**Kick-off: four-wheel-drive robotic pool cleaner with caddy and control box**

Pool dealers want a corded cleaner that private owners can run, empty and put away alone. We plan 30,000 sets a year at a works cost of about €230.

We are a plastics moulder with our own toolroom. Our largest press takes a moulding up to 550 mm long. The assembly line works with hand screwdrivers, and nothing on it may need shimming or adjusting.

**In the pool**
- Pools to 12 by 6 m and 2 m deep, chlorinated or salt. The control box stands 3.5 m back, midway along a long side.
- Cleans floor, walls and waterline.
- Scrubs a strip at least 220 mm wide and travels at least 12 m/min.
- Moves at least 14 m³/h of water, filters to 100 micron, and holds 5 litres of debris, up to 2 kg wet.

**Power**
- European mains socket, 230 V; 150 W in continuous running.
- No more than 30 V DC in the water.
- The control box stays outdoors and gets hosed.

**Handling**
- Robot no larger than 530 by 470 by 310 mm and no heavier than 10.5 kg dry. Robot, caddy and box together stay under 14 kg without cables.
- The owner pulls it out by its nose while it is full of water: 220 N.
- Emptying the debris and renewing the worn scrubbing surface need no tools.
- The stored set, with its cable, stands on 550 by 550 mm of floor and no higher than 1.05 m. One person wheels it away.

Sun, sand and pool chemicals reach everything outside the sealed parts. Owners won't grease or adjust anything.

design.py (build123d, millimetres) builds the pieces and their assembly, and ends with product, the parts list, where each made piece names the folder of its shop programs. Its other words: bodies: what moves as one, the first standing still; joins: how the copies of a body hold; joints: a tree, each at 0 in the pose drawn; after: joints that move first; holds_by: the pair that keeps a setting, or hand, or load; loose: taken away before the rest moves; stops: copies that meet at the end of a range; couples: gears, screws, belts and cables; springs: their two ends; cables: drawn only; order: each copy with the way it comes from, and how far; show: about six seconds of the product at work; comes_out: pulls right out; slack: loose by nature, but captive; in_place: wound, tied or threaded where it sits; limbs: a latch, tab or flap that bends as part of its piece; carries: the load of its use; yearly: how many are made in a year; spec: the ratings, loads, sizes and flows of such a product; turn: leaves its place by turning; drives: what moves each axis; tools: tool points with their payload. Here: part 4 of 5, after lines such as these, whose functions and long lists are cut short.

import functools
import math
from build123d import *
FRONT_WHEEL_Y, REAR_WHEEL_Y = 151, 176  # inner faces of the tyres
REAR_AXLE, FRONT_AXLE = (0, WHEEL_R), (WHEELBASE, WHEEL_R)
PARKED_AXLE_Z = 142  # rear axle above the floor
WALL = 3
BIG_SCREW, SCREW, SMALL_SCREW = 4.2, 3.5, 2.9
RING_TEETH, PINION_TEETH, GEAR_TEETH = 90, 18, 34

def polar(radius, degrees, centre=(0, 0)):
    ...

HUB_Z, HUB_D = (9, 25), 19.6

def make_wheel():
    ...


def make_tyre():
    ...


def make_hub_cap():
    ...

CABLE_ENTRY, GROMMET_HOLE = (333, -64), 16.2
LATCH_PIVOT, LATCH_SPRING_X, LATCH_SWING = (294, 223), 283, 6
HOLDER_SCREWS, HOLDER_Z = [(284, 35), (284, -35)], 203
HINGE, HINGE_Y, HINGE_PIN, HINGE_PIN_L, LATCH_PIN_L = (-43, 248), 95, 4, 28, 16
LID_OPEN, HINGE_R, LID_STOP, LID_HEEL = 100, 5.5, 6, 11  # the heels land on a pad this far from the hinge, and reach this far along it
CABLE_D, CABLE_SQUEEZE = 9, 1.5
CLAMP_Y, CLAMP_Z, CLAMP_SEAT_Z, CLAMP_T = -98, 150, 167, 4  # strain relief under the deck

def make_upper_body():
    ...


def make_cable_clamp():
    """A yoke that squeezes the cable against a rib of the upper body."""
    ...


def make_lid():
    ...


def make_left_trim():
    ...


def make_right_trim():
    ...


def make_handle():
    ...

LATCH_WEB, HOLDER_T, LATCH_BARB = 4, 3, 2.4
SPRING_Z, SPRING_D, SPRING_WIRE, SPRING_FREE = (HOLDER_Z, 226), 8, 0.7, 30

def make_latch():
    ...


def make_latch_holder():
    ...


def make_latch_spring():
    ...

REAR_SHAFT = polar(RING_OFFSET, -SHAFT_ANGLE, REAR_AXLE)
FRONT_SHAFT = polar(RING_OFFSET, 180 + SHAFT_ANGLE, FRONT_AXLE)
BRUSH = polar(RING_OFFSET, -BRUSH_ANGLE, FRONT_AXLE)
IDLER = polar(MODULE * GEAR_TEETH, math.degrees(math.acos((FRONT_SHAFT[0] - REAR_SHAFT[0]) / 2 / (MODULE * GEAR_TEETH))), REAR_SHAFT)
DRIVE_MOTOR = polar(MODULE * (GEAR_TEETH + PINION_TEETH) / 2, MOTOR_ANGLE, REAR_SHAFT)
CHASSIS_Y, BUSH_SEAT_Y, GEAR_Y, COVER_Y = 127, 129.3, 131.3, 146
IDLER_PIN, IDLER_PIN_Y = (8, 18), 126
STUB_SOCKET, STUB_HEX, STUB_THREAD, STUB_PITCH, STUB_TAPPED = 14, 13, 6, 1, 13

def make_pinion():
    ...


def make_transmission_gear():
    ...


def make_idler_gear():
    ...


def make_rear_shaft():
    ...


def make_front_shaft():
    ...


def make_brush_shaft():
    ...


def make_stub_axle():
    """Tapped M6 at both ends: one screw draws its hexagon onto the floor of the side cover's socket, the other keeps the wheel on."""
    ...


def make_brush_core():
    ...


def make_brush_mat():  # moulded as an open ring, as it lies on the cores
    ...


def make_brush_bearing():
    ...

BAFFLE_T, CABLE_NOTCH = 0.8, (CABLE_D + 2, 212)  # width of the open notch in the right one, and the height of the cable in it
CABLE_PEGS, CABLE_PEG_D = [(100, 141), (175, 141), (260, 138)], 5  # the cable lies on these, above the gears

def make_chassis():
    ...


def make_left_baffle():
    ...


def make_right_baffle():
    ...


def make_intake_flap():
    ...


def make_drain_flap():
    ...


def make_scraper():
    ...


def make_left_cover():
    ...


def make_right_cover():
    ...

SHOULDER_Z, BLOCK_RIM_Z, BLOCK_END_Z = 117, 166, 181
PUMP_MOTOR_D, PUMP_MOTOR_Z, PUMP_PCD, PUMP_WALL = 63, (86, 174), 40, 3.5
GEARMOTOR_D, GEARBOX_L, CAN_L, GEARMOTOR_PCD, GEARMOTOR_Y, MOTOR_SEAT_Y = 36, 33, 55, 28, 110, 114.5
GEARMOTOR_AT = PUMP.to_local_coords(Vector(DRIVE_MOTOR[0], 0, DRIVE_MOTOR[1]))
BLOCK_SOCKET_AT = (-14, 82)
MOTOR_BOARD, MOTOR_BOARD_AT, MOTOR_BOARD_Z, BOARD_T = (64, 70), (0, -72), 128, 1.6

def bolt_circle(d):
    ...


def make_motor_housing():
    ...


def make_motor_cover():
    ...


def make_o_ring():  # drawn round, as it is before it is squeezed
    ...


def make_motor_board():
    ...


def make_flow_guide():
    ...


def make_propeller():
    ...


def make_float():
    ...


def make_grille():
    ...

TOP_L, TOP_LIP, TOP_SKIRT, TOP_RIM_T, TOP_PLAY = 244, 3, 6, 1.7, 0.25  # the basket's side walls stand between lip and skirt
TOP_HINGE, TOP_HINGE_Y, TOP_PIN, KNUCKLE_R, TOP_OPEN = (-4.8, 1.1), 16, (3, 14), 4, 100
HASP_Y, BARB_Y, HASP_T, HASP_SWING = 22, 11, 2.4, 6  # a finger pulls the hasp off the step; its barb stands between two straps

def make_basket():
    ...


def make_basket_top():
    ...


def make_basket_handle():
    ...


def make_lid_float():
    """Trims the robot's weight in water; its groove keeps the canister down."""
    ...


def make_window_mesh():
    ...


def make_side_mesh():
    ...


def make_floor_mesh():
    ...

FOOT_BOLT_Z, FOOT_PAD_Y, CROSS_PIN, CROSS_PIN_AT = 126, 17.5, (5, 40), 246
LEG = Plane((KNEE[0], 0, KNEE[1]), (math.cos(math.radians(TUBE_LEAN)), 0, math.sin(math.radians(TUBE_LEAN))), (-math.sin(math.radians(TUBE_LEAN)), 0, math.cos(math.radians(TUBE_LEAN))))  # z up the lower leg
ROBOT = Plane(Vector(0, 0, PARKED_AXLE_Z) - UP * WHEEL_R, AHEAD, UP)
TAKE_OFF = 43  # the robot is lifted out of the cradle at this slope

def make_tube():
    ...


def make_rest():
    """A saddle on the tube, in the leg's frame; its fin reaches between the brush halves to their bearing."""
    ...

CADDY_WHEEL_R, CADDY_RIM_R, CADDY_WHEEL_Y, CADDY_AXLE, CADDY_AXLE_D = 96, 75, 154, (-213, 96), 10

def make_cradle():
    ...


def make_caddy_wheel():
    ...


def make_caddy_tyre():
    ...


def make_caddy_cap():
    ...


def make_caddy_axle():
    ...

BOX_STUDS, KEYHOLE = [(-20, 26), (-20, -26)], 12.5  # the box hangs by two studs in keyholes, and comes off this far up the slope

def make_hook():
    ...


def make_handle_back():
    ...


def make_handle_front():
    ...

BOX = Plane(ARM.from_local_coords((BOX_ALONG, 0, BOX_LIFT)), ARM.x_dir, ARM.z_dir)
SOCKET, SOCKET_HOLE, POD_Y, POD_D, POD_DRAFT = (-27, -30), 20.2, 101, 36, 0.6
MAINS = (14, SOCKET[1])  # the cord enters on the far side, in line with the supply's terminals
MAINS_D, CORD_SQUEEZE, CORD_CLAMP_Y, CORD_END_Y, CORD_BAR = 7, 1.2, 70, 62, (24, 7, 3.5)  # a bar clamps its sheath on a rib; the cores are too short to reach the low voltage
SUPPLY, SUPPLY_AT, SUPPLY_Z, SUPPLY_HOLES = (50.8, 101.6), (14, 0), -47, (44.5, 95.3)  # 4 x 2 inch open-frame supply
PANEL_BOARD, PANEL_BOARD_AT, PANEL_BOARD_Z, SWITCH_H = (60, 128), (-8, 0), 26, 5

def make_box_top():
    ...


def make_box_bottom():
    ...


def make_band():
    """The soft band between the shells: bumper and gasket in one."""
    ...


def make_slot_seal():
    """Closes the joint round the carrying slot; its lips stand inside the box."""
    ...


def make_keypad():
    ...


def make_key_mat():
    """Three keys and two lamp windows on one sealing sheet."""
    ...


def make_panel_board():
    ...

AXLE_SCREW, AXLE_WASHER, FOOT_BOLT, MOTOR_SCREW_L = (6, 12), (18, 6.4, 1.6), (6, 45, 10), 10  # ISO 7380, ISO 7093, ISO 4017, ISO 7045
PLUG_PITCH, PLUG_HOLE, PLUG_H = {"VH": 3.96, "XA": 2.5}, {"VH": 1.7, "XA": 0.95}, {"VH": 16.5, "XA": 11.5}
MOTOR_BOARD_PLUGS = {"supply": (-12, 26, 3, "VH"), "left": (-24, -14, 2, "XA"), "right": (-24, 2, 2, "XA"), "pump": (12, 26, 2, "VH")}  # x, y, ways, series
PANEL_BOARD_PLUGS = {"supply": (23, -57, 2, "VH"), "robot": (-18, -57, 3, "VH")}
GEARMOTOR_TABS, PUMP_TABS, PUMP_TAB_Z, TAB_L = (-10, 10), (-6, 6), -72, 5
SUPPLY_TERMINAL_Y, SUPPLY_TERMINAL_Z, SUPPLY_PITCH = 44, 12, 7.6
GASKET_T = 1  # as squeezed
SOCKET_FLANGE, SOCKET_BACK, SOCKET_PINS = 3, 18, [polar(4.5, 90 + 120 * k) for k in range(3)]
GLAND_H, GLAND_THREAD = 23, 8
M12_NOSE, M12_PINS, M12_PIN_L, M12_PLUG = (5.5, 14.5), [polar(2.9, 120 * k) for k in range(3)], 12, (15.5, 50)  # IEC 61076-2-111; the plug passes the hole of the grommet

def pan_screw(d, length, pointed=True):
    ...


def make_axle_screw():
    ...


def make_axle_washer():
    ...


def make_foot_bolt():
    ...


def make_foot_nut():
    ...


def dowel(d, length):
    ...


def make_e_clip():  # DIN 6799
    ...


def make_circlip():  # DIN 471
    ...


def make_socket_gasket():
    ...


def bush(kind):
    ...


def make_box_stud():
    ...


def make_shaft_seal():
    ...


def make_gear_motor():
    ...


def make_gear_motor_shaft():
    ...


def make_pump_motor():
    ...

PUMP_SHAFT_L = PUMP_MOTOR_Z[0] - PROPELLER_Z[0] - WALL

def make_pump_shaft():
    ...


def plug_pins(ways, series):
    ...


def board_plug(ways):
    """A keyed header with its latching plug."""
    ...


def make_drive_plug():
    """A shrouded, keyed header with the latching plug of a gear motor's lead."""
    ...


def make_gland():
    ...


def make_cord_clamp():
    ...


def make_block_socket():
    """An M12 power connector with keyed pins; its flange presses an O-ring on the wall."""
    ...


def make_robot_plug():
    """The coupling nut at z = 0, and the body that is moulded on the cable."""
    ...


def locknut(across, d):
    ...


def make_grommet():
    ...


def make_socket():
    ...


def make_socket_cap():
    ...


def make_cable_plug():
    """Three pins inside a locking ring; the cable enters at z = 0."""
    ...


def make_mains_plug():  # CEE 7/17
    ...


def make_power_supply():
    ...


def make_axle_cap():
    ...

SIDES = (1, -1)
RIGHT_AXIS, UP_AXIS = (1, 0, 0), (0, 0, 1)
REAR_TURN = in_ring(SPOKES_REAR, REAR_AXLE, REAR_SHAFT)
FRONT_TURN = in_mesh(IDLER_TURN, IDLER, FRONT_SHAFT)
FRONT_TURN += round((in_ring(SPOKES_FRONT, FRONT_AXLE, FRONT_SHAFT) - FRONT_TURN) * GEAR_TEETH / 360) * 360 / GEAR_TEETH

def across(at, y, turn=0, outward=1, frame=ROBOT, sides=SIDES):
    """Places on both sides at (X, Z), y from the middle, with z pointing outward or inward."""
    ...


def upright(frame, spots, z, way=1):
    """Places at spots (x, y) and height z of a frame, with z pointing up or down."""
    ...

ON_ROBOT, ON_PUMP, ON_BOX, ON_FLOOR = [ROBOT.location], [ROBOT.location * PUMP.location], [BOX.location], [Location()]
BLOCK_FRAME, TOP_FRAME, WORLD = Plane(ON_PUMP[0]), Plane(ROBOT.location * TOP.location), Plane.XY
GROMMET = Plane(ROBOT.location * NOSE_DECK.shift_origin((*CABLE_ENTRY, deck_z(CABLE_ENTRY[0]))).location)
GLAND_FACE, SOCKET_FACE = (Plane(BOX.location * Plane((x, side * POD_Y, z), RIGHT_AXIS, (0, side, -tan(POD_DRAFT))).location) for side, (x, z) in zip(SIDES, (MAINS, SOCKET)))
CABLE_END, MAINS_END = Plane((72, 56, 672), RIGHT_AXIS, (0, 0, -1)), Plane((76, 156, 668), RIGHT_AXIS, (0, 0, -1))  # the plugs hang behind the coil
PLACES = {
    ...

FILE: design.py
    "Holder screw": upright(ROBOT, HOLDER_SCREWS, HOLDER_Z - HOLDER_T, -1),
    "Latch pin": across(LATCH_PIVOT, -LATCH_PIN_L / 2, sides=[1]),
    "Latch spring": upright(ROBOT, [(LATCH_SPRING_X, 0)], SPRING_Z[0]),
    "Latch": ON_ROBOT,
}


# ---------------------------------------------------------------- helpers for the product's description
def copies(*names):
    return [f"{name}-{k + 1}" for name in names for k in range(len(PLACES[name]))]


def numbers(vector):
    return [round(v, 4) + 0 for v in vector]


def spot(frame, *point):
    return numbers(frame.from_local_coords(point))


def heading(frame, *way):
    return numbers(frame.x_dir * way[0] + frame.y_dir * way[1] + frame.z_dir * way[2])


def made(folder, material, finish):
    return {"folder": folder, "material": material, "finish": finish}


def bought(name, material=None, finish="stainless steel", grams=None, threads=None, **more):
    words = {"bought": name, "material": material, "finish": finish, "grams": grams, "threads": threads, **more}
    return {key: value for key, value in words.items() if value}


def thread(male, d, pitch, start, end, at=(0, 0)):
    return {"male": male, "d": d, "pitch": pitch, "from": numbers((*at, start)), "to": numbers((*at, end))}


def joined(first, second, how):
    """Copy by copy, or all of the first to one second."""
    seconds = copies(second) if second in PLACES else [second]
    return [[copy, seconds[k % len(seconds)], how] for k, copy in enumerate(copies(first))]


def put(what, frame=WORLD, way=UP_AXIS, travel=40):
    names = copies(what) if isinstance(what, str) and what in PLACES else [what] if isinstance(what, str) else what
    return {"put": names, "from": heading(frame, *way), "travel": travel}


def put_sides(name, travel=40, outward=1, frame=ROBOT):
    """The left copies from the left, and the right ones from the right."""
    return [put(copies(name)[k::2], frame, (0, side * outward, 0), travel) for k, side in enumerate(SIDES)]


def group(name, first, *steps):
    return {"group": name, "steps": [{"put": [first]}, *steps]}


def cable(d, finish, *runs):
    """runs: body, frame, points; a point may bring its own direction."""
    points = [(body, frame, point) for body, frame, run in runs for point in run]
    spots = [frame.from_local_coords(point[:3]) for _, frame, point in points]
    legs = [(b - a).normalized() for a, b in zip(spots, spots[1:])]
    ways = [heading(frame, *point[3]) if point[3:] else legs[max(k - 1, 0)] + legs[min(k, len(legs) - 1)] for k, (_, frame, point) in enumerate(points)]
    return {"d": d, "finish": finish, "through": [[body, numbers(at), numbers(Vector(way).normalized())] for (body, _, _), at, way in zip(points, spots, ways)]}


# The coil on the hook: for each turn X and Z of its top and of its bottom, and half its width
COIL = [(36, 723, 108, 372, 104), (45, 724, 118, 346, 112), (54, 725, 128, 326, 106), (63, 727, 137, 316, 114), (72, 731, 146, 314, 104), (81, 737, 154, 318, 112), (89, 745, 162, 328, 106),
        (92, 757, 152, 342, 124), (82, 754, 160, 338, 132), (73, 749, 143, 330, 123), (63, 745, 134, 336, 131), (54, 743, 122, 352, 122), (44, 742, 112, 374, 130), (34, 739, 100, 392, 120)]
COIL_TURN = [(-0.68, 0.915), (-1, 0.66), (-0.96, 0.4), (-0.68, 0.125), (-0.3, 0.012), (0, 0), (0.3, 0.012), (0.68, 0.125), (0.96, 0.4), (1, 0.66), (0.68, 0.915), (0, 1)]  # across, and down from the top


def coil():
    points = [(x0 + (x1 - x0) * down, wide * over, z0 + (z1 - z0) * down) for x0, z0, x1, z1, wide in COIL for over, down in COIL_TURN]
    return points[:-6]


def plug_top(origin, plugs, name, pin, z, way=1):
    x, y, ways, series = plugs[name]
    return origin[0] + x + plug_pins(ways, series)[pin], origin[1] + y, z + way * PLUG_H[series]


def on_motor_board(name, pin, rise=0):
    return plug_top(MOTOR_BOARD_AT, MOTOR_BOARD_PLUGS, name, pin, MOTOR_BOARD_Z + BOARD_T + rise)


def on_panel_board(name, pin):
    return plug_top(PANEL_BOARD_AT, PANEL_BOARD_PLUGS, name, pin, PANEL_BOARD_Z, -1)


DOWN_AXIS, CORES = (0, 0, -1), ("red plastic", "black plastic", "white plastic")
GEARMOTOR_TAB_Y = GEARMOTOR_Y - GEARBOX_L - CAN_L - TAB_L + 1.5


def block_wires():
    n, s, wires = GEARMOTOR_AT.X, GEARMOTOR_AT.Z, []
    for pin in range(3):
        x, y = BLOCK_SOCKET_AT[0] + M12_PINS[pin][0], BLOCK_SOCKET_AT[1] - M12_PINS[pin][1]
        off = 2.6 * (pin - 1)
        wires.append((2.2, pin, [(x, y, SHOULDER_Z + M12_PIN_L, UP_AXIS), (x - 3, y - 3, 148), (-36 + off, 46, 166), (-44 + off, 0, 169), (-33 + off, -30, 169), (*on_motor_board("supply", pin, 12),), (*on_motor_board("supply", pin), DOWN_AXIS)]))
    for pin, tab in enumerate(GEARMOTOR_TABS):
        for name, side in (("left", -1), ("right", 1)):
            x, y, _ = on_motor_board(name, pin)
            wires.append((1.6, pin, [(n + tab, side * GEARMOTOR_TAB_Y, s + 0.3, UP_AXIS), (n + tab, side * GEARMOTOR_TAB_Y - 3, 156), (n + 0.4 * tab, -34, 165 + side), (x - 10, y + 9, 164), (x, y, on_motor_board(name, pin)[2], DOWN_AXIS)]))
    for pin, tab in enumerate(PUMP_TABS):
        start = PUMP_MOTOR_Z[0] - PUMP_TAB_Z + 0.4
        x, y, _ = on_motor_board("pump", pin)
        wires.append((2.2, pin, [(tab, -PUMP_MOTOR_D / 2 - TAB_L + 1.5, start, UP_AXIS), (tab + 2, -42, start + 10), (x - 2, y - 7, start + 5), (*on_motor_board("pump", pin), DOWN_AXIS)]))
    return [cable(d, CORES[pin], ("robot", BLOCK_FRAME, points)) for d, pin, points in wires]


TETHER = [(2.4, 29, 16.6), (11, 29, 18.6), (19, 22, 13), (19, 0, 6), (13.6, -20, 2.5)]  # from the cap's stud to the socket's flange: radius, angle, height


def cap_tether():
    spots = [(polar(radius, angle, SOCKET), height) for radius, angle, height in TETHER]
    return cable(1.5, "white plastic", ("caddy", BOX, [(x, -POD_Y - height, z) for (x, z), height in spots]))


# The leads to the panel board lie in loops, so that they can be plugged in while the box's top stands open on its edge
SUPPLY_LOOP = [(19, -54, -22), (37, -72, -28), (49, -85, -11), (41, -80, 3), (20, -61, -1)]
SOCKET_LOOP = [(-49, -2), (-30, -5), (-22, -17), (-32, -30)]  # Y and Z


def box_wires():
    top, (x, z), wires = SUPPLY_Z + SUPPLY_TERMINAL_Z, SOCKET, []
    for pin, finish in enumerate(("brown plastic", "blue plastic")):
        at = SUPPLY_AT[0] + (pin - 0.5) * SUPPLY_PITCH
        wires.append((finish, [(MAINS[0] + 3 * pin - 1.5, CORD_END_Y, MAINS[1], (0, -1, 0)), (at, SUPPLY_TERMINAL_Y + 4, top - 4, (0, -1, 0))]))
        wires.append((CORES[pin], [(at, -SUPPLY_TERMINAL_Y, top, UP_AXIS), *((along + plug_pins(2, "VH")[pin], *rest) for along, *rest in SUPPLY_LOOP), (*on_panel_board("supply", pin), UP_AXIS)]))
    for pin, (u, v) in enumerate(SOCKET_PINS):
        wires.append((CORES[pin], [(*on_panel_board("robot", pin), DOWN_AXIS), *((on_panel_board("robot", pin)[0], *at) for at in SOCKET_LOOP), (x + u, SOCKET_BACK - POD_Y - GASKET_T, z + v, (0, -1, 0))]))
    return [cable(2.2, finish, ("caddy", BOX, points)) for finish, points in wires]


def drive_side(k):
    """Bodies, joints and couples of the left (1) or right (2) gear train."""
    side, both = ("left", "right")[k - 1], lambda name: [f"{name}-{k}", f"{name}-{k + 2}"]
    wheel = lambda n: [f"{name}-{n}" for name in ("Wheel", "Tyre", "Hub cap", "Wheel bush")]
    gears, pinions, clips, circlips = both("Transmission gear"), both("Wheel pinion"), both("Gear clip"), copies("Pinion circlip")[k - 1::2]
    links = {"rear wheel": (REAR_AXLE, REAR_WHEEL_Y + HUB_Z[0], wheel(k)), "front wheel": (FRONT_AXLE, FRONT_WHEEL_Y + HUB_Z[0], wheel(k + 2)),
             "brush": (BRUSH, GEAR_Y, [f"Brush shaft-{k}", f"Brush pinion-{k}", f"Brush mat-{k}", *both("Brush core"), *both("Brush clip"), circlips[2]]),
             "motor": (DRIVE_MOTOR, GEARMOTOR_Y, [f"Gear motor shaft-{k}", f"Motor pinion-{k}", f"Motor circlip-{k}"]), "idler": (IDLER, GEAR_Y, [f"Idler gear-{k}"]),
             "rear shaft": (REAR_SHAFT, GEAR_Y, [f"Rear shaft-{k}", gears[0], pinions[0], clips[0], circlips[0]]), "front shaft": (FRONT_SHAFT, GEAR_Y, [f"Front shaft-{k}", gears[1], pinions[1], clips[1], circlips[1]])}
    step = RING_TEETH / PINION_TEETH
    train = [("rear shaft", "rear wheel", step, pinions[0], f"Wheel-{k}"), ("motor", "rear shaft", -GEAR_TEETH / PINION_TEETH, f"Motor pinion-{k}", gears[0]), ("idler", "rear shaft", -1, f"Idler gear-{k}", gears[0]),
             ("front shaft", "idler", -1, gears[1], f"Idler gear-{k}"), ("front wheel", "front shaft", 1 / step, f"Wheel-{k + 2}", pinions[1]), ("brush", "front wheel", step, f"Brush pinion-{k}", f"Wheel-{k + 2}")]
    return {"bodies": {f"{side} {name}": link[2] for name, link in links.items()},
            "joints": [{"name": f"{side} {name}", "type": "hinge", "on": "robot", "moves": f"{side} {name}", "at": spot(ROBOT, at[0], SIDES[k - 1] * y, at[1]), "axis": heading(ROBOT, 0, 1, 0)} for name, (at, y, _) in links.items()],
            "couples": [{"follows": f"{side} {follower}", "drive": f"{side} {driver}", "ratio": ratio, "between": meshing} for follower, driver, ratio, *meshing in train]}


def names_from(first, last):
    names = list(PLACES)
    return names[names.index(first):names.index(last) + 1]


def wheel_steps(n):
    return [group(f"wheel {n}", f"Wheel-{n}", put(f"Wheel bush-{n}", ROBOT, (0, -SIDES[(n - 1) % 2], 0), 30), put(f"Tyre-{n}", ROBOT, (0, SIDES[(n - 1) % 2], 0))), put(f"@wheel {n}", ROBOT, (0, SIDES[(n - 1) % 2], 0))]


def clip_step(name, turn, travel=14):
    return put(name, ROBOT, (polar(-1, turn)[0], 0, polar(-1, turn)[1]), travel)


def train_steps(k):
    out, back = (0, SIDES[k - 1], 0), (0, -SIDES[k - 1], 0)
    return [put(f"Motor pinion-{k}", ROBOT, out), put(f"Motor circlip-{k}", ROBOT, out),
            group(f"rear shaft {k}", f"Rear shaft-{k}", put(f"Transmission gear-{k}", ROBOT, back), clip_step(f"Gear clip-{k}", REAR_TURN)), put(f"@rear shaft {k}", ROBOT, out),
            group(f"front shaft {k}", f"Front shaft-{k}", put(f"Transmission gear-{k + 2}", ROBOT, back), clip_step(f"Gear clip-{k + 2}", FRONT_TURN)), put(f"@front shaft {k}", ROBOT, out),
            put(f"Idler gear-{k}", ROBOT, out)]


def brush_steps(k):
    return [*(put(f"Brush core-{n}", ROBOT, (1, 0, -1), 90) for n in (k, k + 2)), put(f"Brush shaft-{k}", ROBOT, (0, SIDES[k - 1], 0), 180), clip_step(f"Brush clip-{k}", 135), clip_step(f"Brush clip-{k + 2}", 135, 35)]


def cover_steps(k, cover):
    out, back = (0, SIDES[k - 1], 0), (0, -SIDES[k - 1], 0)
    mine = lambda name: copies(name)[k - 1::2]
    return [group(f"cover {k}", cover, put(mine("Cover bush"), ROBOT, out), put(mine("Stub axle"), ROBOT, out), put(mine("Stub washer"), ROBOT, back), put(mine("Stub screw"), ROBOT, back)), put(f"@cover {k}", ROBOT, out, 80)]


LEFT_TRAIN, RIGHT_TRAIN = drive_side(1), drive_side(2)
WHEEL_RATIO = GEAR_TEETH / PINION_TEETH * RING_TEETH / PINION_TEETH
MOTOR_TORQUE, MOTOR_PEAK, MOTOR_RPM, TRAIN_EFFICIENCY, PUMP_RPM = 0.55, 0.75, 200, 0.8, 2800  # N m and rpm at the gear motor's shaft; its driver limits the peak
GEAR_MOTOR = f"planetary gear motor 36 mm, 24 V, {MOTOR_RPM} rpm, {MOTOR_TORQUE} N m, with long stainless shaft, two flats and circlip groove"
PUMP_DRIVE = f"permanent-magnet DC motor 63 mm, 24 V, 75 W, {PUMP_RPM} rpm, 0.25 N m, ball bearings, stainless shaft"
A4 = "stainless steel 316"
LID_TILT = (313, 0, 10), 0.9  # the lid goes on nose first, turning about this point, so that its hook passes under the deck
CANISTER_LIFT = 230
PANEL_SOCKET = "circular panel socket M20, 3 pins, keyed, 10 A, IP67"
BLUE, BLACK, GREY, SILVER = "#1f5fae plastic", "#202022 plastic", "#8f9396 rubber", "#a9adb2 plastic"


if __name__ == "__main__":
    assembly = Compound(children=[
        *[place * make_cradle() for place in PLACES["Cradle"]],  # Cradle
        *[place * make_caddy_axle() for place in PLACES["Caddy axle"]],  # Caddy axle
        *[place * make_caddy_wheel() for place in PLACES["Caddy wheel"]],  # Caddy wheel
        *[place * make_caddy_tyre() for place in PLACES["Caddy tyre"]],  # Caddy tyre
        *[place * make_caddy_cap() for place in PLACES["Caddy hub cap"]],  # Caddy hub cap
        *[place * make_axle_cap() for place in PLACES["Push-on cap"]],  # Push-on cap
        *[place * make_tube() for place in PLACES["Tube"]],  # Tube
        *[place * make_foot_bolt() for place in PLACES["Foot bolt"]],  # Foot bolt
        *[place * make_foot_nut() for place in PLACES["Foot nut"]],  # Foot nut
        *[place * make_rest() for place in PLACES["Robot rest"]],  # Robot rest
        *[place * pan_screw(BIG_SCREW, 13) for place in PLACES["Rest screw"]],  # Rest screw
        *[place * dowel(*CROSS_PIN) for place in PLACES["Cross pin"]],  # Cross pin
        *[place * make_handle_back() for place in PLACES["Handle back"]],  # Handle back
        *[place * make_handle_front() for place in PLACES["Handle front"]],  # Handle front
        *[place * pan_screw(BIG_SCREW, 13) for place in PLACES["Handle screw"]],  # Handle screw
        *[place * make_hook() for place in PLACES["Cable hook"]],  # Cable hook
        *[place * pan_screw(BIG_SCREW, 13) for place in PLACES["Hook screw"]],  # Hook screw
        *[place * make_box_bottom() for place in PLACES["Box bottom"]],  # Box bottom
        *[place * make_box_top() for place in PLACES["Box top"]],  # Box top
        *[place * make_band() for place in PLACES["Box band"]],  # Box band
        *[place * make_slot_seal() for place in PLACES["Slot seal"]],  # Slot seal
        *[place * make_keypad() for place in PLACES["Keypad"]],  # Keypad
        *[place * make_key_mat() for place in PLACES["Key mat"]],  # Key mat
        *[place * pan_screw(BIG_SCREW, 13) for place in PLACES["Box screw"]],  # Box screw
        *[place * make_box_stud() for place in PLACES["Box stud"]],  # Box stud
        *[place * pan_screw(SCREW, 13) for place in PLACES["Stud screw"]],  # Stud screw
        *[place * make_power_supply() for place in PLACES["Power supply"]],  # Power supply
        *[place * pan_screw(SMALL_SCREW, 9.5) for place in PLACES["Supply screw"]],  # Supply screw
        *[place * make_panel_board() for place in PLACES["Panel board"]],  # Panel board
        *[place * pan_screw(SMALL_SCREW, 9.5) for place in PLACES["Panel screw"]],  # Panel screw
        *[place * board_plug(2) for place in PLACES["Panel plug 2-way"]],  # Panel plug 2-way
        *[place * board_plug(3) for place in PLACES["Panel plug 3-way"]],  # Panel plug 3-way
        *[place * make_socket_gasket() for place in PLACES["Socket gasket"]],  # Socket gasket
        *[place * make_socket() for place in PLACES["Socket"]],  # Socket
        *[place * locknut(24, 20) for place in PLACES["Socket nut"]],  # Socket nut
        *[place * make_socket_cap() for place in PLACES["Socket cap"]],  # Socket cap
        *[place * make_cord_clamp() for place in PLACES["Cord clamp"]],  # Cord clamp
        *[place * pan_screw(SMALL_SCREW, 13) for place in PLACES["Cord screw"]],  # Cord screw
        *[place * make_gland() for place in PLACES["Mains gland"]],  # Mains gland
        *[place * locknut(22, 16) for place in PLACES["Mains gland nut"]],  # Mains gland nut
        *[place * make_cable_plug() for place in PLACES["Cable plug"]],  # Cable plug
        *[place * make_mains_plug() for place in PLACES["Mains plug"]],  # Mains plug
        *[place * make_chassis() for place in PLACES["Chassis"]],  # Chassis
        *[place * bush("journal") for place in PLACES["Journal bush"]],  # Journal bush
        *[place * dowel(*IDLER_PIN) for place in PLACES["Idler pin"]],  # Idler pin
        *[place * make_brush_bearing() for place in PLACES["Brush bearing"]],  # Brush bearing
        *[place * pan_screw(SCREW, 13) for place in PLACES["Bearing screw"]],  # Bearing screw
        *[place * make_intake_flap() for place in PLACES["Intake flap"]],  # Intake flap
        *[place * pan_screw(SMALL_SCREW, 9.5) for place in PLACES["Intake screw"]],  # Intake screw
        *[place * make_drain_flap() for place in PLACES["Drain flap"]],  # Drain flap
        *[place * pan_screw(SMALL_SCREW, 9.5) for place in PLACES["Drain screw"]],  # Drain screw
        *[place * make_scraper() for place in PLACES["Scraper"]],  # Scraper
        *[place * pan_screw(SMALL_SCREW, 9.5) for place in PLACES["Scraper screw"]],  # Scraper screw
        *[place * make_motor_housing() for place in PLACES["Motor housing"]],  # Motor housing
        *[place * make_shaft_seal() for place in PLACES["Shaft seal"]],  # Shaft seal
        *[place * make_block_socket() for place in PLACES["Block socket"]],  # Block socket
        *[place * locknut(22, 16) for place in PLACES["Block socket nut"]],  # Block socket nut
        *[place * make_robot_plug() for place in PLACES["Robot plug"]],  # Robot plug
        *[place * make_gear_motor() for place in PLACES["Gear motor"]],  # Gear motor
        *[place * pan_screw(3, MOTOR_SCREW_L, False) for place in PLACES["Gear motor screw"]],  # Gear motor screw
        *[place * make_pump_motor() for place in PLACES["Pump motor"]],  # Pump motor
        *[place * pan_screw(4, MOTOR_SCREW_L, False) for place in PLACES["Pump motor screw"]],  # Pump motor screw
        *[place * make_motor_board() for place in PLACES["Motor board"]],  # Motor board
        *[place * pan_screw(SMALL_SCREW, 9.5) for place in PLACES["Motor board screw"]],  # Motor board screw
        *[place * board_plug(2) for place in PLACES["Board plug 2-way"]],  # Board plug 2-way
        *[place * board_plug(3) for place in PLACES["Board plug 3-way"]],  # Board plug 3-way
        *[place * make_drive_plug() for place in PLACES["Drive plug"]],  # Drive plug
        *[place * make_o_ring() for place in PLACES["Housing O-ring"]],  # Housing O-ring
        *[place * make_motor_cover() for place in PLACES["Motor cover"]],  # Motor cover
        *[place * pan_screw(SCREW, 13) for place in PLACES["Motor cover screw"]],  # Motor cover screw
        *[place * make_flow_guide() for place in PLACES["Flow guide"]],  # Flow guide
        *[place * pan_screw(SCREW, 13) for place in PLACES["Guide screw"]],  # Guide screw
        *[place * make_float() for place in PLACES["Float"]],  # Float
        *[place * make_left_baffle() for place in PLACES["Left baffle"]],  # Left baffle
        *[place * make_right_baffle() for place in PLACES["Right baffle"]],  # Right baffle
        *[place * pan_screw(SCREW, 13) for place in PLACES["Block screw"]],  # Block screw
        *[place * make_upper_body() for place in PLACES["Upper body"]],  # Upper body
        *[place * make_handle() for place in PLACES["Front handle"]],  # Front handle
        *[place * pan_screw(SCREW, 9.5) for place in PLACES["Front handle screw"]],  # Front handle screw
        *[place * make_grommet() for place in PLACES["Grommet"]],  # Grommet
        *[place * make_cable_clamp() for place in PLACES["Cable clamp"]],  # Cable clamp
        *[place * pan_screw(SCREW, 13) for place in PLACES["Clamp screw"]],  # Clamp screw
        *[place * pan_screw(BIG_SCREW, 13) for place in PLACES["Body screw"]],  # Body screw
        *[place * make_grille() for place in PLACES["Outlet grille"]],  # Outlet grille
        *[place * pan_screw(SCREW, 13) for place in PLACES["Grille screw"]],  # Grille screw
        *[place * make_left_cover() for place in PLACES["Left cover"]],  # Left cover
        *[place * make_right_cover() for place in PLACES["Right cover"]],  # Right cover
        *[place * bush("shaft") for place in PLACES["Cover bush"]],  # Cover bush
        *[place * pan_screw(BIG_SCREW, 13) for place in PLACES["Cover screw"]],  # Cover screw
        *[place * make_stub_axle() for place in PLACES["Stub axle"]],  # Stub axle
        *[place * make_axle_washer() for place in PLACES["Stub washer"]],  # Stub washer
        *[place * make_axle_screw() for place in PLACES["Stub screw"]],  # Stub screw
        *[place * make_axle_washer() for place in PLACES["Wheel washer"]],  # Wheel washer
        *[place * make_axle_screw() for place in PLACES["Wheel screw"]],  # Wheel screw
        *[place * dowel(HINGE_PIN, HINGE_PIN_L) for place in PLACES["Hinge pin"]],  # Hinge pin
        *[place * make_gear_motor_shaft() for place in PLACES["Gear motor shaft"]],  # Gear motor shaft
        *[place * make_pinion() for place in PLACES["Motor pinion"]],  # Motor pinion
        *[place * make_circlip() for place in PLACES["Motor circlip"]],  # Motor circlip
        *[place * make_rear_shaft() for place in PLACES["Rear shaft"]],  # Rear shaft
        *[place * make_front_shaft() for place in PLACES["Front shaft"]],  # Front shaft
        *[place * make_transmission_gear() for place in PLACES["Transmission gear"]],  # Transmission gear
        *[place * make_idler_gear() for place in PLACES["Idler gear"]],  # Idler gear
        *[place * make_pinion() for place in PLACES["Wheel pinion"]],  # Wheel pinion
        *[place * make_e_clip() for place in PLACES["Gear clip"]],  # Gear clip
        *[place * make_circlip() for place in PLACES["Pinion circlip"]],  # Pinion circlip
        *[place * make_wheel() for place in PLACES["Wheel"]],  # Wheel
        *[place * make_tyre() for place in PLACES["Tyre"]],  # Tyre
        *[place * make_hub_cap() for place in PLACES["Hub cap"]],  # Hub cap
        *[place * bush("wheel") for place in PLACES["Wheel bush"]],  # Wheel bush
        *[place * make_brush_shaft() for place in PLACES["Brush shaft"]],  # Brush shaft
        *[place * make_pinion() for place in PLACES["Brush pinion"]],  # Brush pinion
        *[place * make_e_clip() for place in PLACES["Brush clip"]],  # Brush clip
        *[place * make_brush_core() for place in PLACES["Brush core"]],  # Brush core
        *[place * make_brush_mat() for place in PLACES["Brush mat"]],  # Brush mat
        *[place * make_pump_shaft() for place in PLACES["Pump shaft"]],  # Pump shaft
        *[place * make_propeller() for place in PLACES["Propeller"]],  # Propeller
        *[place * pan_screw(4, MOTOR_SCREW_L, False) for place in PLACES["Propeller screw"]],  # Propeller screw
        *[place * make_basket() for place in PLACES["Canister"]],  # Canister
        *[place * dowel(*TOP_PIN) for place in PLACES["Canister pin"]],  # Canister pin
        *[place * make_window_mesh() for place in PLACES["Wall mesh"]],  # Wall mesh
        *[place * make_side_mesh() for place in PLACES["Side mesh"]],  # Side mesh
        *[place * make_floor_mesh() for place in PLACES["Floor mesh"]],  # Floor mesh
        *[place * make_basket_top() for place in PLACES["Canister top"]],  # Canister top
        *[place * make_window_mesh() for place in PLACES["Top mesh"]],  # Top mesh
        *[place * make_basket_handle() for place in PLACES["Canister handle"]],  # Canister handle
        *[place * pan_screw(BIG_SCREW, 13) for place in PLACES["Canister screw"]],  # Canister screw
        *[place * make_lid() for place in PLACES["Lid"]],  # Lid
        *[place * make_left_trim() for place in PLACES["Left trim"]],  # Left trim
        *[place * make_right_trim() for place in PLACES["Right trim"]],  # Right trim
        *[place * make_lid_float() for place in PLACES["Lid float"]],  # Lid float
        *[place * make_latch_holder() for place in PLACES["Latch holder"]],  # Latch holder
        *[place * pan_screw(SCREW, 13) for place in PLACES["Holder screw"]],  # Holder screw
        *[place * dowel(HINGE_PIN, LATCH_PIN_L) for place in PLACES["Latch pin"]],  # Latch pin
        *[place * make_latch_spring() for place in PLACES["Latch spring"]],  # Latch spring
        *[place * make_latch() for place in PLACES["Latch"]],  # Latch
    ])

product = {
    "name": "Four-wheel-drive robotic pool cleaner with caddy and control box",
    "yearly": 30000,
    "pieces": {
        "Cradle": made("cradle", "PP", "#2b2b2e plastic"),
        "Caddy axle": made("caddy_axle", "stainless steel 304", "stainless steel"),
        "Caddy wheel": made("caddy_wheel", "PP", "#3b3d40 plastic"),
        "Caddy tyre": made("caddy_tyre", "foam", "#7d8488 rubber"),
        "Caddy hub cap": made("caddy_cap", "PP", "#3b3d40 plastic"),
        "Tube": made("tube", "aluminium 6063-T6", "aluminium"),
        "Robot rest": made("rest", "PP", BLACK),
        "Handle back": made("handle_back", "PP", BLACK),
        "Handle front": made("handle_front", "PP", BLACK),
        "Cable hook": made("hook", "PP", BLACK),
        "Box bottom": made("box_bottom", "PC-ABS V0", "#f2f2f2 plastic"),
        "Box top": made("box_top", "PC-ABS V0", "#f2f2f2 plastic"),
        "Box band": made("band", "TPE", "#3a3a3c rubber"),
        "Slot seal": made("slot_seal", "rubber EPDM", "#3a3a3c rubber"),
        "Keypad": made("keypad", "PC-ABS V0", "#8d9094 plastic"),
        "Key mat": made("key_mat", "silicone", "#c9cccf rubber"),
        "Panel board": made("panel_board", "FR4", "green"),
        "Chassis": made("chassis", "ASA", BLUE),
        "Brush bearing": made("brush_bearing", "acetal (POM)", BLACK),
        # The flow bends the intake flap open, and the water of the lifted robot the drain flaps; all are drawn shut
        "Intake flap": made("intake_flap", "rubber EPDM", "black rubber"),
        "Drain flap": made("drain_flap", "rubber EPDM", "black rubber"),
        "Scraper": made("scraper", "rubber EPDM", "black rubber"),
        "Motor housing": made("motor_housing", "PP-GF30", BLACK),
        "Motor cover": made("motor_cover", "PP-GF30", BLACK),
        "Motor board": made("motor_board", "FR4", "green"),
        "Flow guide": made("flow_guide", "PP-GF30", BLACK),
        "Propeller": made("propeller", "PP-GF30", BLACK),
        "Float": made("float", "foam", "white"),
        "Left baffle": made("left_baffle", "PP", BLACK),
        "Right baffle": made("right_baffle", "PP", BLACK),
        "Cable clamp": made("cable_clamp", "acetal (POM)", BLACK),
        "Upper body": made("upper_body", "ASA", BLUE),
        "Front handle": made("handle", "ASA", "#85898d plastic"),
        "Outlet grille": made("grille", "ASA", BLACK),
        "Left cover": made("left_cover", "ASA", BLUE),
        "Right cover": made("right_cover", "ASA", BLUE),
        "Stub axle": made("stub_axle", "stainless steel 316", "stainless steel"),
        "Rear shaft": made("rear_shaft", "stainless steel 316", "stainless steel"),
        "Front shaft": made("front_shaft", "stainless steel 316", "stainless steel"),
        "Brush shaft": made("brush_shaft", "stainless steel 316", "stainless steel"),
        **{name: made("pinion", "acetal (POM)", "white plastic") for name in ("Motor pinion", "Wheel pinion", "Brush pinion")},
        "Transmission gear": made("transmission_gear", "acetal (POM)", "white plastic"),
        "Idler gear": made("idler_gear", "acetal (POM)", "white plastic"),
        "Wheel": made("wheel", "acetal (POM)", "#141414 plastic"),
        "Tyre": made("tyre", "TPU", "#a8abad rubber"),
        "Hub cap": made("hub_cap", "acetal (POM)", "#141414 plastic"),
        "Brush core": made("brush_core", "acetal (POM)", BLACK),
        "Brush mat": made("brush_mat", "rubber EPDM", GREY),
        "Canister": made("basket", "PP", "#5c6166 plastic"),
        "Canister top": made("basket_top", "PP", "#5c6166 plastic"),
        "Canister handle": made("basket_handle", "PP", "#5c6166 plastic"),
        # The meshes are woven cloth with 100 micron openings, drawn as plain sheets
        **{name: made("window_mesh", "PP", "white plastic") for name in ("Wall mesh", "Top mesh")},
        "Side mesh": made("side_mesh", "PP", "white plastic"),
        "Floor mesh": made("floor_mesh", "PP", "white plastic"),
        "Lid": made("lid", "ASA", BLUE),
        "Left trim": made("left_trim", "ASA", SILVER),
        "Right trim": made("right_trim", "ASA", SILVER),
        "Lid float": made("lid_float", "foam", "white"),
        "Latch": made("latch", "acetal (POM)", "#f0d830 plastic"),
        "Latch holder": made("latch_holder", "acetal (POM)", BLACK),
        "Latch spring": made("latch_spring", "stainless steel 304", "stainless steel"),

        **{f"{name} screw": bought("TAPPING 4.2x13", A4) for name in ("Rest", "Handle", "Hook", "Body", "Cover", "Canister")},
        **{f"{name} screw": bought("TAPPING 3.5x13", A4) for name in ("Bearing", "Motor cover", "Guide", "Block", "Grille", "Holder", "Clamp", "Stud")},
        **{f"{name} screw": bought("TAPPING 2.9x9.5", A4) for name in ("Supply", "Panel", "Intake", "Drain", "Scraper", "Motor board")},
        "Front handle screw": bought("TAPPING 3.5x9.5", A4),
        "Cord screw": bought("TAPPING 2.9x13", A4),
        "Cord clamp": bought("strain relief bar for cords to 8 mm, holes 16 apart, nylon", "PA6", "white plastic", 0.6),
        "Box screw": bought("sealing tapping screw 4.2 x 13, pan head with O-ring, A4", A4, grams=2, threads=[thread(True, BIG_SCREW, -1.4, 0, -13)]),
        "Box stud": bought("shoulder bush 3.7 x 8 x 3.4, flange 14, nylon", "PA6", "black plastic", 0.4),
        "Propeller screw": bought("pan head screw ISO 7045 M4 x 10 with locking patch, A4", A4, grams=2, threads=[thread(True, 4, 0.7, 0, -MOTOR_SCREW_L)]),
        **{f"{name} screw": bought("button head screw ISO 7380 M6 x 12 with locking patch, A4", A4, grams=3.7, threads=[thread(True, STUB_THREAD, STUB_PITCH, 0, -AXLE_SCREW[1])]) for name in ("Stub", "Wheel")},
        "Foot bolt": bought("ISO4017 M6x45", A4),
        "Foot nut": bought("ISO7040 M6", A4),
        "Cross pin": bought("ISO2338 5x40", A4),
        "Idler pin": bought("ISO2338 8x18", A4),
        "Hinge pin": bought("grooved pin ISO 8742 4 x 28, centre grooved, stainless", "stainless steel 316", grams=2.8),
        "Canister pin": bought("grooved pin ISO 8745 3 x 14, half-length grooved, stainless", "stainless steel 316", grams=0.8),
        "Latch pin": bought("grooved pin ISO 8745 4 x 16, half-length grooved, stainless", "stainless steel 316", grams=1.6),
        **{name: bought("DIN6799 5", "stainless spring steel 301", flexible=True) for name in ("Gear clip", "Brush clip")},
        **{f"{name} circlip": bought("shaft circlip DIN 471 8 x 0.8, groove 7.6 x 0.9, stainless", "stainless spring steel 301", grams=0.24, flexible=True) for name in ("Motor", "Pinion")},
        **{name: bought("large washer ISO7093 M6, 18 x 1.6, A4", A4, grams=2.8) for name in ("Stub washer", "Wheel washer")},
        "Socket gasket": bought("flat sealing ring 20 x 27 x 1.2, EPDM", "rubber EPDM", "black rubber", 0.4),
        "Gear motor screw": bought("sealing screw M3x10, pan head with O-ring and locking patch, A4", A4, grams=0.9, threads=[thread(True, 3, 0.5, 0, -MOTOR_SCREW_L)]),
        "Pump motor screw": bought("sealing screw M4x10, pan head with O-ring and locking patch, A4", A4, grams=2, threads=[thread(True, 4, 0.7, 0, -MOTOR_SCREW_L)]),
        "Push-on cap": bought("push-on axle cap with sprung teeth for a 10 mm axle, stainless", "stainless spring steel 301", grams=2.3),
        "Journal bush": bought("flanged plain bush 6 x 8 x 6, flange 12, plastic", "acetal", "dark grey plastic", 0.3),
        "Cover bush": bought("flanged plain bush 8 x 10 x 7.5, flange 15, plastic", "acetal", "dark grey plastic", 0.5),
        "Wheel bush": bought("flanged plain bush 12 x 14 x 15, flange 20, plastic", "acetal", "dark grey plastic", 1.1),
        "Shaft seal": bought("rotary shaft seal 8 x 16 x 5, NBR, stainless spring, packed with silicone grease", "rubber NBR", "black rubber", 1.5),
        "Housing O-ring": bought("O-ring 200 x 3, EPDM 70", "rubber EPDM", "black rubber", 5.5),
        "Grommet": bought("split cable grommet with bend relief, 16 mm hole, 9 mm cable, EPDM", "rubber EPDM", "black rubber", 3),
        "Mains gland": bought("cable gland M16 x 1.5 with sealing ring, cable 4.5 to 10 mm, nylon, IP68", "PA6", "black plastic", 6.4, [thread(True, 16, 1.5, 0, -GLAND_THREAD)]),
        "Block socket": bought("M12 power panel connector, 3 pins, keyed, 12 A, M16 x 1.5 with O-ring, potted, stainless, IP68", A4, grams=20, threads=[thread(True, 16, 1.5, 0, -GLAND_THREAD), thread(True, 12, 1, *M12_NOSE)]),
        "Robot plug": bought("M12 power plug, 3 poles, keyed, 12 A, IP68, stainless nut, moulded on the floating cable", "TPU", "black plastic", 18, [thread(False, 12, 1, 0, M12_NOSE[1] - M12_NOSE[0])]),
        **{name: bought("locknut M16 x 1.5, nylon", "PA6", "black plastic", 1.1, [thread(False, 16, 1.5, 0, 4)]) for name in ("Block socket nut", "Mains gland nut")},
        "Socket": bought(PANEL_SOCKET, "PA6", "black plastic", 12, [thread(True, 20, 1.5, 0, 5 - SOCKET_BACK), thread(True, 20, 1.5, SOCKET_FLANGE, SOCKET_FLANGE + 8)]),
        "Socket nut": bought("locknut M20 x 1.5, nylon", "PA6", "black plastic", 1, [thread(False, 20, 1.5, 0, 4)]),
        "Socket cap": bought("sealing cap M20 for the panel socket", "PA6", "black plastic", 4, [thread(False, 20, 1.5, 0, 8)]),
        "Cable plug": bought("circular cable plug M20, 3 pins, keyed, 10 A, IP67, moulded on 18 m of floating cable", "PA6", "dark grey plastic", 35),
        "Mains plug": bought("mains plug CEE 7/17, 10 A, moulded on a cord 2 x 1 mm2", "PVC", "dark grey plastic", 35),
        **{f"{name} plug {ways}-way": bought(f"JST VH header with plug, {ways} ways, keyed, 10 A", "PA6", "white plastic", 0.6 * ways) for name in ("Board", "Panel") for ways in (2, 3)},
        "Drive plug": bought("JST XA header with plug, 2 ways, keyed, 3 A", "PA6", "white plastic", 0.5),
        "Power supply": bought("open frame power supply 4 x 2 inch, 230 V to 28 V within 2 %, 5.3 A, 150 W without fan, 7.1 A and 200 W peak, 94 % efficient, class II, with mains fuse and thermal cut-out", "FR4", "green", 200),

        "Gear motor": bought(GEAR_MOTOR, "steel", "zinc steel", 367, [thread(False, 3, 0.5, 0, -8, at) for at in bolt_circle(GEARMOTOR_PCD)]),
        "Gear motor shaft": bought(GEAR_MOTOR, "stainless steel 316", grams=19),
        "Pump motor": bought(PUMP_DRIVE, "steel", "zinc steel", 1150, [thread(False, 4, 0.7, 0, -8, at) for at in bolt_circle(PUMP_PCD)]),
        "Pump shaft": bought(PUMP_DRIVE, "stainless steel 316", grams=22, threads=[thread(False, 4, 0.7, PUMP_SHAFT_L, PUMP_SHAFT_L - 10)]),
    },
    "bodies": {
        "caddy": copies(*(name for name in names_from("Cradle", "Mains gland nut") if name not in ("Caddy wheel", "Caddy tyre", "Caddy hub cap"))),
        **{f"{side} caddy wheel": [f"Caddy wheel-{k}", f"Caddy tyre-{k}", f"Caddy hub cap-{k}"] for k, side in ((1, "far"), (2, "near"))},
        "robot": copies(*names_from("Chassis", "Hinge pin")),
        **LEFT_TRAIN["bodies"], **RIGHT_TRAIN["bodies"],
        "pump": copies(*names_from("Pump shaft", "Propeller screw")),
        "canister": copies(*names_from("Canister", "Floor mesh")),
        "canister top": copies(*names_from("Canister top", "Canister screw")),
        "lid": copies(*names_from("Lid", "Latch spring")),
        "latch": ["Latch-1"], "cable plug": ["Cable plug-1"], "mains plug": ["Mains plug-1"],
    },
    "joins": [
        # These soft pieces are stretched onto their seats
        *joined("Caddy tyre", "Caddy wheel", "press"), *joined("Tyre", "Wheel", "press"), *joined("Brush core", "Brush mat", "press"), *joined("Housing O-ring", "Motor cover", "press"), *joined("Float", "Motor housing", "press"),
        *joined("Push-on cap", "Caddy axle", "press"),  # its sprung teeth bite into the axle
        ["Box bottom-1", "Handle front-1", "rests"],  # it also hangs by its two studs in keyholes
        # Only the headers are soldered; each is drawn as one with the plug that latches into it
        *(join for ways in (2, 3) for join in joined(f"Panel plug {ways}-way", "Panel board", "solder") + joined(f"Board plug {ways}-way", "Motor board", "solder")),
        *joined("Drive plug", "Motor board", "solder"),
        # Bushes and seals are sold oversize for these bores, and pins have raised grooves; all are drawn at their nominal sizes
        *joined("Journal bush", "Chassis", "press"), *joined("Wheel bush", "Wheel", "press"), *joined("Shaft seal", "Motor housing", "press"),
        *([bush_copy, ("Left cover-1", "Right cover-1")[k % 2], "press"] for k, bush_copy in enumerate(copies("Cover bush"))),
        *joined("Hinge pin", "Upper body", "press"), *joined("Latch pin", "Latch holder", "press"), *joined("Canister pin", "Canister", "press"),
        *joined("Idler pin", "Chassis", "press"), *joined("Cross pin", "Tube", "press"),  # the side covers and the handle's shells shut these in
        *joined("Motor circlip", "Gear motor shaft", "snap"), *joined("Brush clip", "Brush shaft", "snap"),
        *([clip, shaft_copy, "snap"] for name in ("Gear clip", "Pinion circlip") for clip, shaft_copy in zip(copies(name), copies("Rear shaft", "Front shaft", "Brush shaft"))),
        *joined("Hub cap", "Wheel", "snap"), *joined("Caddy hub cap", "Caddy wheel", "snap"), *joined("Grommet", "Upper body", "snap"),
        *joined("Top mesh", "Canister top", "weld"), *(join for name in ("Wall mesh", "Side mesh", "Floor mesh") for join in joined(name, "Canister", "weld")), *joined("Keypad", "Box top", "weld"),  # ultrasonic
        *(join for name in ("Left trim", "Right trim", "Lid float") for join in joined(name, "Lid", "glue")),
    ],
    "joints": [
        *({"name": f"{name} caddy wheel", "type": "hinge", "on": "caddy", "moves": f"{name} caddy wheel", "at": [CADDY_AXLE[0], side * CADDY_WHEEL_Y, CADDY_AXLE[1]], "axis": [0, 1, 0]} for name, side in (("far", 1), ("near", -1))),
        # The robot only stands in the cradle and leans on the rest; it is lifted out by hand
        {"name": "take off", "type": "slide", "on": "caddy", "moves": "robot", "at": [0, 0, PARKED_AXLE_Z], "axis": numbers((polar(1, TAKE_OFF)[0], 0, polar(1, TAKE_OFF)[1])), "range": [0, 100], "loose": True},
        # Both plugs dangle on their cables; in use they go into the box's socket and the mains
        *({"name": name, "type": "hinge", "on": "caddy", "moves": name, "at": numbers(end.origin), "axis": [0, 1, 0], "range": [-20, 20], "slack": True} for name, end in (("cable plug", CABLE_END), ("mains plug", MAINS_END))),
        *LEFT_TRAIN["joints"], *RIGHT_TRAIN["joints"],
        {"name": "pump", "type": "hinge", "on": "robot", "moves": "pump", "at": spot(BLOCK_FRAME, 0, 0, PUMP_MOTOR_Z[0]), "axis": heading(BLOCK_FRAME, 0, 0, 1)},
        {"name": "lid", "type": "hinge", "on": "robot", "moves": "lid", "at": spot(ROBOT, HINGE[0], 0, HINGE[1]), "axis": heading(ROBOT, 0, -1, 0), "range": [0, LID_OPEN], "after": {"latch": LATCH_SWING}, "holds_by": "hand"},
        {"name": "latch", "type": "hinge", "on": "lid", "moves": "latch", "at": spot(ROBOT, LATCH_PIVOT[0], 0, LATCH_PIVOT[1]), "axis": heading(ROBOT, 0, -1, 0), "range": [0, LATCH_SWING]},
        {"name": "canister", "type": "slide", "on": "robot", "moves": "canister", "at": spot(ROBOT, 190, 0, 130), "axis": heading(ROBOT, 0, 0, 1), "range": [0, CANISTER_LIFT], "after": {"latch": LATCH_SWING, "lid": LID_OPEN}, "comes_out": True, "holds_by": "hand"},
        {"name": "canister top", "type": "hinge", "on": "canister", "moves": "canister top", "at": spot(TOP_FRAME, TOP_HINGE[0], 0, TOP_HINGE[1]), "axis": heading(ROBOT, 0, -1, 0), "range": [0, TOP_OPEN],
         "after": {"latch": LATCH_SWING, "lid": LID_OPEN, "canister": CANISTER_LIFT, "hasp": HASP_SWING}, "holds_by": "hand"},
    ],
    "limbs": [{"name": "hasp", "of": "Canister top-1", "box": [[TOP_L - 1, -HASP_Y - 1, -50], [TOP_L + 20, HASP_Y + 1, -0.5]], "at": spot(TOP_FRAME, TOP_L + HASP_T, 0, -0.5), "axis": heading(ROBOT, 0, -1, 0), "range": [0, HASP_SWING]}],
    "stops": [{"joint": "lid", "at": 0, "between": ["Lid-1", "Upper body-1"]}, {"joint": "lid", "at": LID_OPEN, "between": ["Lid-1", "Upper body-1"]},
              {"joint": "latch", "at": 0, "between": ["Latch-1", "Latch holder-1"]}, {"joint": "latch", "at": LATCH_SWING, "between": ["Latch-1", "Latch holder-1"]},
              {"joint": "canister", "at": 0, "between": ["Canister-1", "Chassis-1"]},
              *({"joint": "canister top", "at": angle, "between": ["Canister top-1", "Canister-1"]} for angle in (0, TOP_OPEN))],
    "couples": [*LEFT_TRAIN["couples"], *RIGHT_TRAIN["couples"]],
    "springs": [{"copy": "Latch spring-1", "from": ["lid", spot(ROBOT, LATCH_SPRING_X, 0, SPRING_Z[0])], "to": ["latch", spot(ROBOT, LATCH_SPRING_X, 0, SPRING_Z[1])]}],
    "drives": [*({"joint": f"{side} rear wheel", "by": [f"Gear motor-{k}", f"Gear motor shaft-{k}"], "rated": round(MOTOR_TORQUE * WHEEL_RATIO * TRAIN_EFFICIENCY, 1), "peak": round(MOTOR_PEAK * WHEEL_RATIO * TRAIN_EFFICIENCY, 1),
                  "speed": round(6 * MOTOR_RPM / WHEEL_RATIO)} for k, side in ((1, "left"), (2, "right"))),
               {"joint": "pump", "by": ["Pump motor-1", "Pump shaft-1"], "rated": 0.25, "peak": 0.3, "speed": 6 * PUMP_RPM}],
    # Rails: 230 V mains by plug, cord, gland and clamp to the fused supply; 28 V, 5.3 A (7.1 A peak) from the supply to the panel board, and through its switch transistor to the socket.
    # The floating cable (plus, minus, signal; 1.5 mm2) brings 28 V to the socket of the motor block. Each board makes its own 5 V for its processor.
    # Motor board: one DRV8870 with a shunt for each gear motor (24 V by PWM, 0.8 A, limited to 1.1 A), one MOSFET with a shunt for the pump (24 V by PWM, 3.7 A, limited to 4.4 A),
    # and a tilt sensor on 3.3 V behind level shifters. The processor reads all three currents, and backs off or stops at a blocked motor.
    # The three motors together draw 4.9 A from the supply at their rated torques, and 6.2 A at their peaks.
    # The off button on the keypad opens the panel board's switch transistor, which cuts all three motors.
    "cables": [
        cable(CABLE_D, "#b4b4b2 rubber",
              ("robot", BLOCK_FRAME, [(*BLOCK_SOCKET_AT, SHOULDER_Z - M12_NOSE[0] - M12_PLUG[1], DOWN_AXIS), (14, 82, 33, RIGHT_AXIS)]),
              ("robot", ROBOT, [(-14, -93, 212, (1, -0.45, 0.1)), (DRIVE_MOTOR[0], -CHASSIS_Y, CABLE_NOTCH[1], (0.45, -1, -0.1)), (42, -149, 195), (70, -140, 163),
                                *((x, -CHASSIS_Y - 5.5, z + (CABLE_PEG_D + CABLE_D) / 2) for x, z in CABLE_PEGS), (308, -CHASSIS_Y - 6, 141, RIGHT_AXIS), (329, -124, 146),
                                (CABLE_ENTRY[0], CLAMP_Y, CLAMP_Z + (CABLE_D - CABLE_SQUEEZE) / 2, (0, 1, 0))]),
              ("robot", GROMMET, [(0, 0, -WALL - 4, UP_AXIS), (0, 0, 9, UP_AXIS)]),
              ("robot", ROBOT, [(324, -63, 222), (291, -59, 250), (241, -50, 276)]),
              ("caddy", WORLD, [(100, 10, 376), *coil(), (48, 40, 730)]), ("cable plug", CABLE_END, [(0, 0, 0, UP_AXIS)])),
        cable(MAINS_D, "dark grey rubber", ("caddy", BOX, [(MAINS[0], CORD_END_Y, MAINS[1], (0, 1, 0))]), ("caddy", GLAND_FACE, [(0, 0, -GLAND_THREAD, UP_AXIS), (0, 0, GLAND_H, UP_AXIS)]),
              ("caddy", WORLD, [(-56, 154, 721), (10, 156, 714), (50, 156, 702)]), ("mains plug", MAINS_END, [(0, 0, 0, UP_AXIS)])),
        *block_wires(), *box_wires(), cap_tether(),
    ],
    "order": [
        {"put": ["Cradle-1"]}, put("Caddy axle", WORLD, (0, 1, 0), 380),
        *(step for k, side in enumerate(SIDES, 1) for step in (group(f"caddy wheel {k}", f"Caddy wheel-{k}", put(f"Caddy tyre-{k}", WORLD, (0, side, 0))), put(f"@caddy wheel {k}", WORLD, (0, side, 0)))),
        *put_sides("Push-on cap", frame=WORLD), *put_sides("Caddy hub cap", frame=WORLD),
        group("handle back", "Handle back-1", put("Cable hook", WORLD, RIGHT_AXIS), put("Hook screw", WORLD, (-1, 0, 0))),
        group("upright", "Tube-1", put("Robot rest", LEG, RIGHT_AXIS), put("Rest screw", LEG, RIGHT_AXIS), put("Cross pin", WORLD, (0, 1, 0), 50),
              put("@handle back", WORLD, RIGHT_AXIS, 200), put("Handle front", WORLD, (-1, 0, 0), 60), put("Handle screw", WORLD, RIGHT_AXIS, 80)),
        put("@upright", travel=80), put("Foot bolt", WORLD, (0, 1, 0), 50), put("Foot nut", WORLD, (0, -1, 0), 20),

        group("panel board", "Panel board-1", put(copies("Panel plug 2-way", "Panel plug 3-way"), BOX, DOWN_AXIS)),
        group("box top", "Box top-1", put("Key mat", BOX), put("Keypad", BOX), put("@panel board", BOX, DOWN_AXIS, 60), put("Panel screw", BOX, DOWN_AXIS)),
        group("box", "Box bottom-1", put("Socket gasket", SOCKET_FACE), put("Socket", SOCKET_FACE), put("Socket nut", SOCKET_FACE, DOWN_AXIS, 20), put("Mains gland", GLAND_FACE), put("Mains gland nut", GLAND_FACE, DOWN_AXIS, 20), put("Socket cap", SOCKET_FACE),
              put("Power supply", BOX, travel=80), put("Supply screw", BOX), put("Cord clamp", BOX), put("Cord screw", BOX), put("Box band", BOX), put("Slot seal", BOX), put("@box top", BOX), put("Box screw", BOX, DOWN_AXIS, 100),
              put("Box stud", BOX, DOWN_AXIS), put("Stud screw", BOX, DOWN_AXIS)),
        {"put": ["@box"], "path": [heading(BOX, KEYHOLE, 0, 0), heading(BOX, 0, 0, 40)]},

        group("motor board", "Motor board-1", put(copies("Board plug 2-way", "Board plug 3-way", "Drive plug"), BLOCK_FRAME)),
        group("motor cover", "Motor cover-1", put("Housing O-ring", BLOCK_FRAME, DOWN_AXIS)),
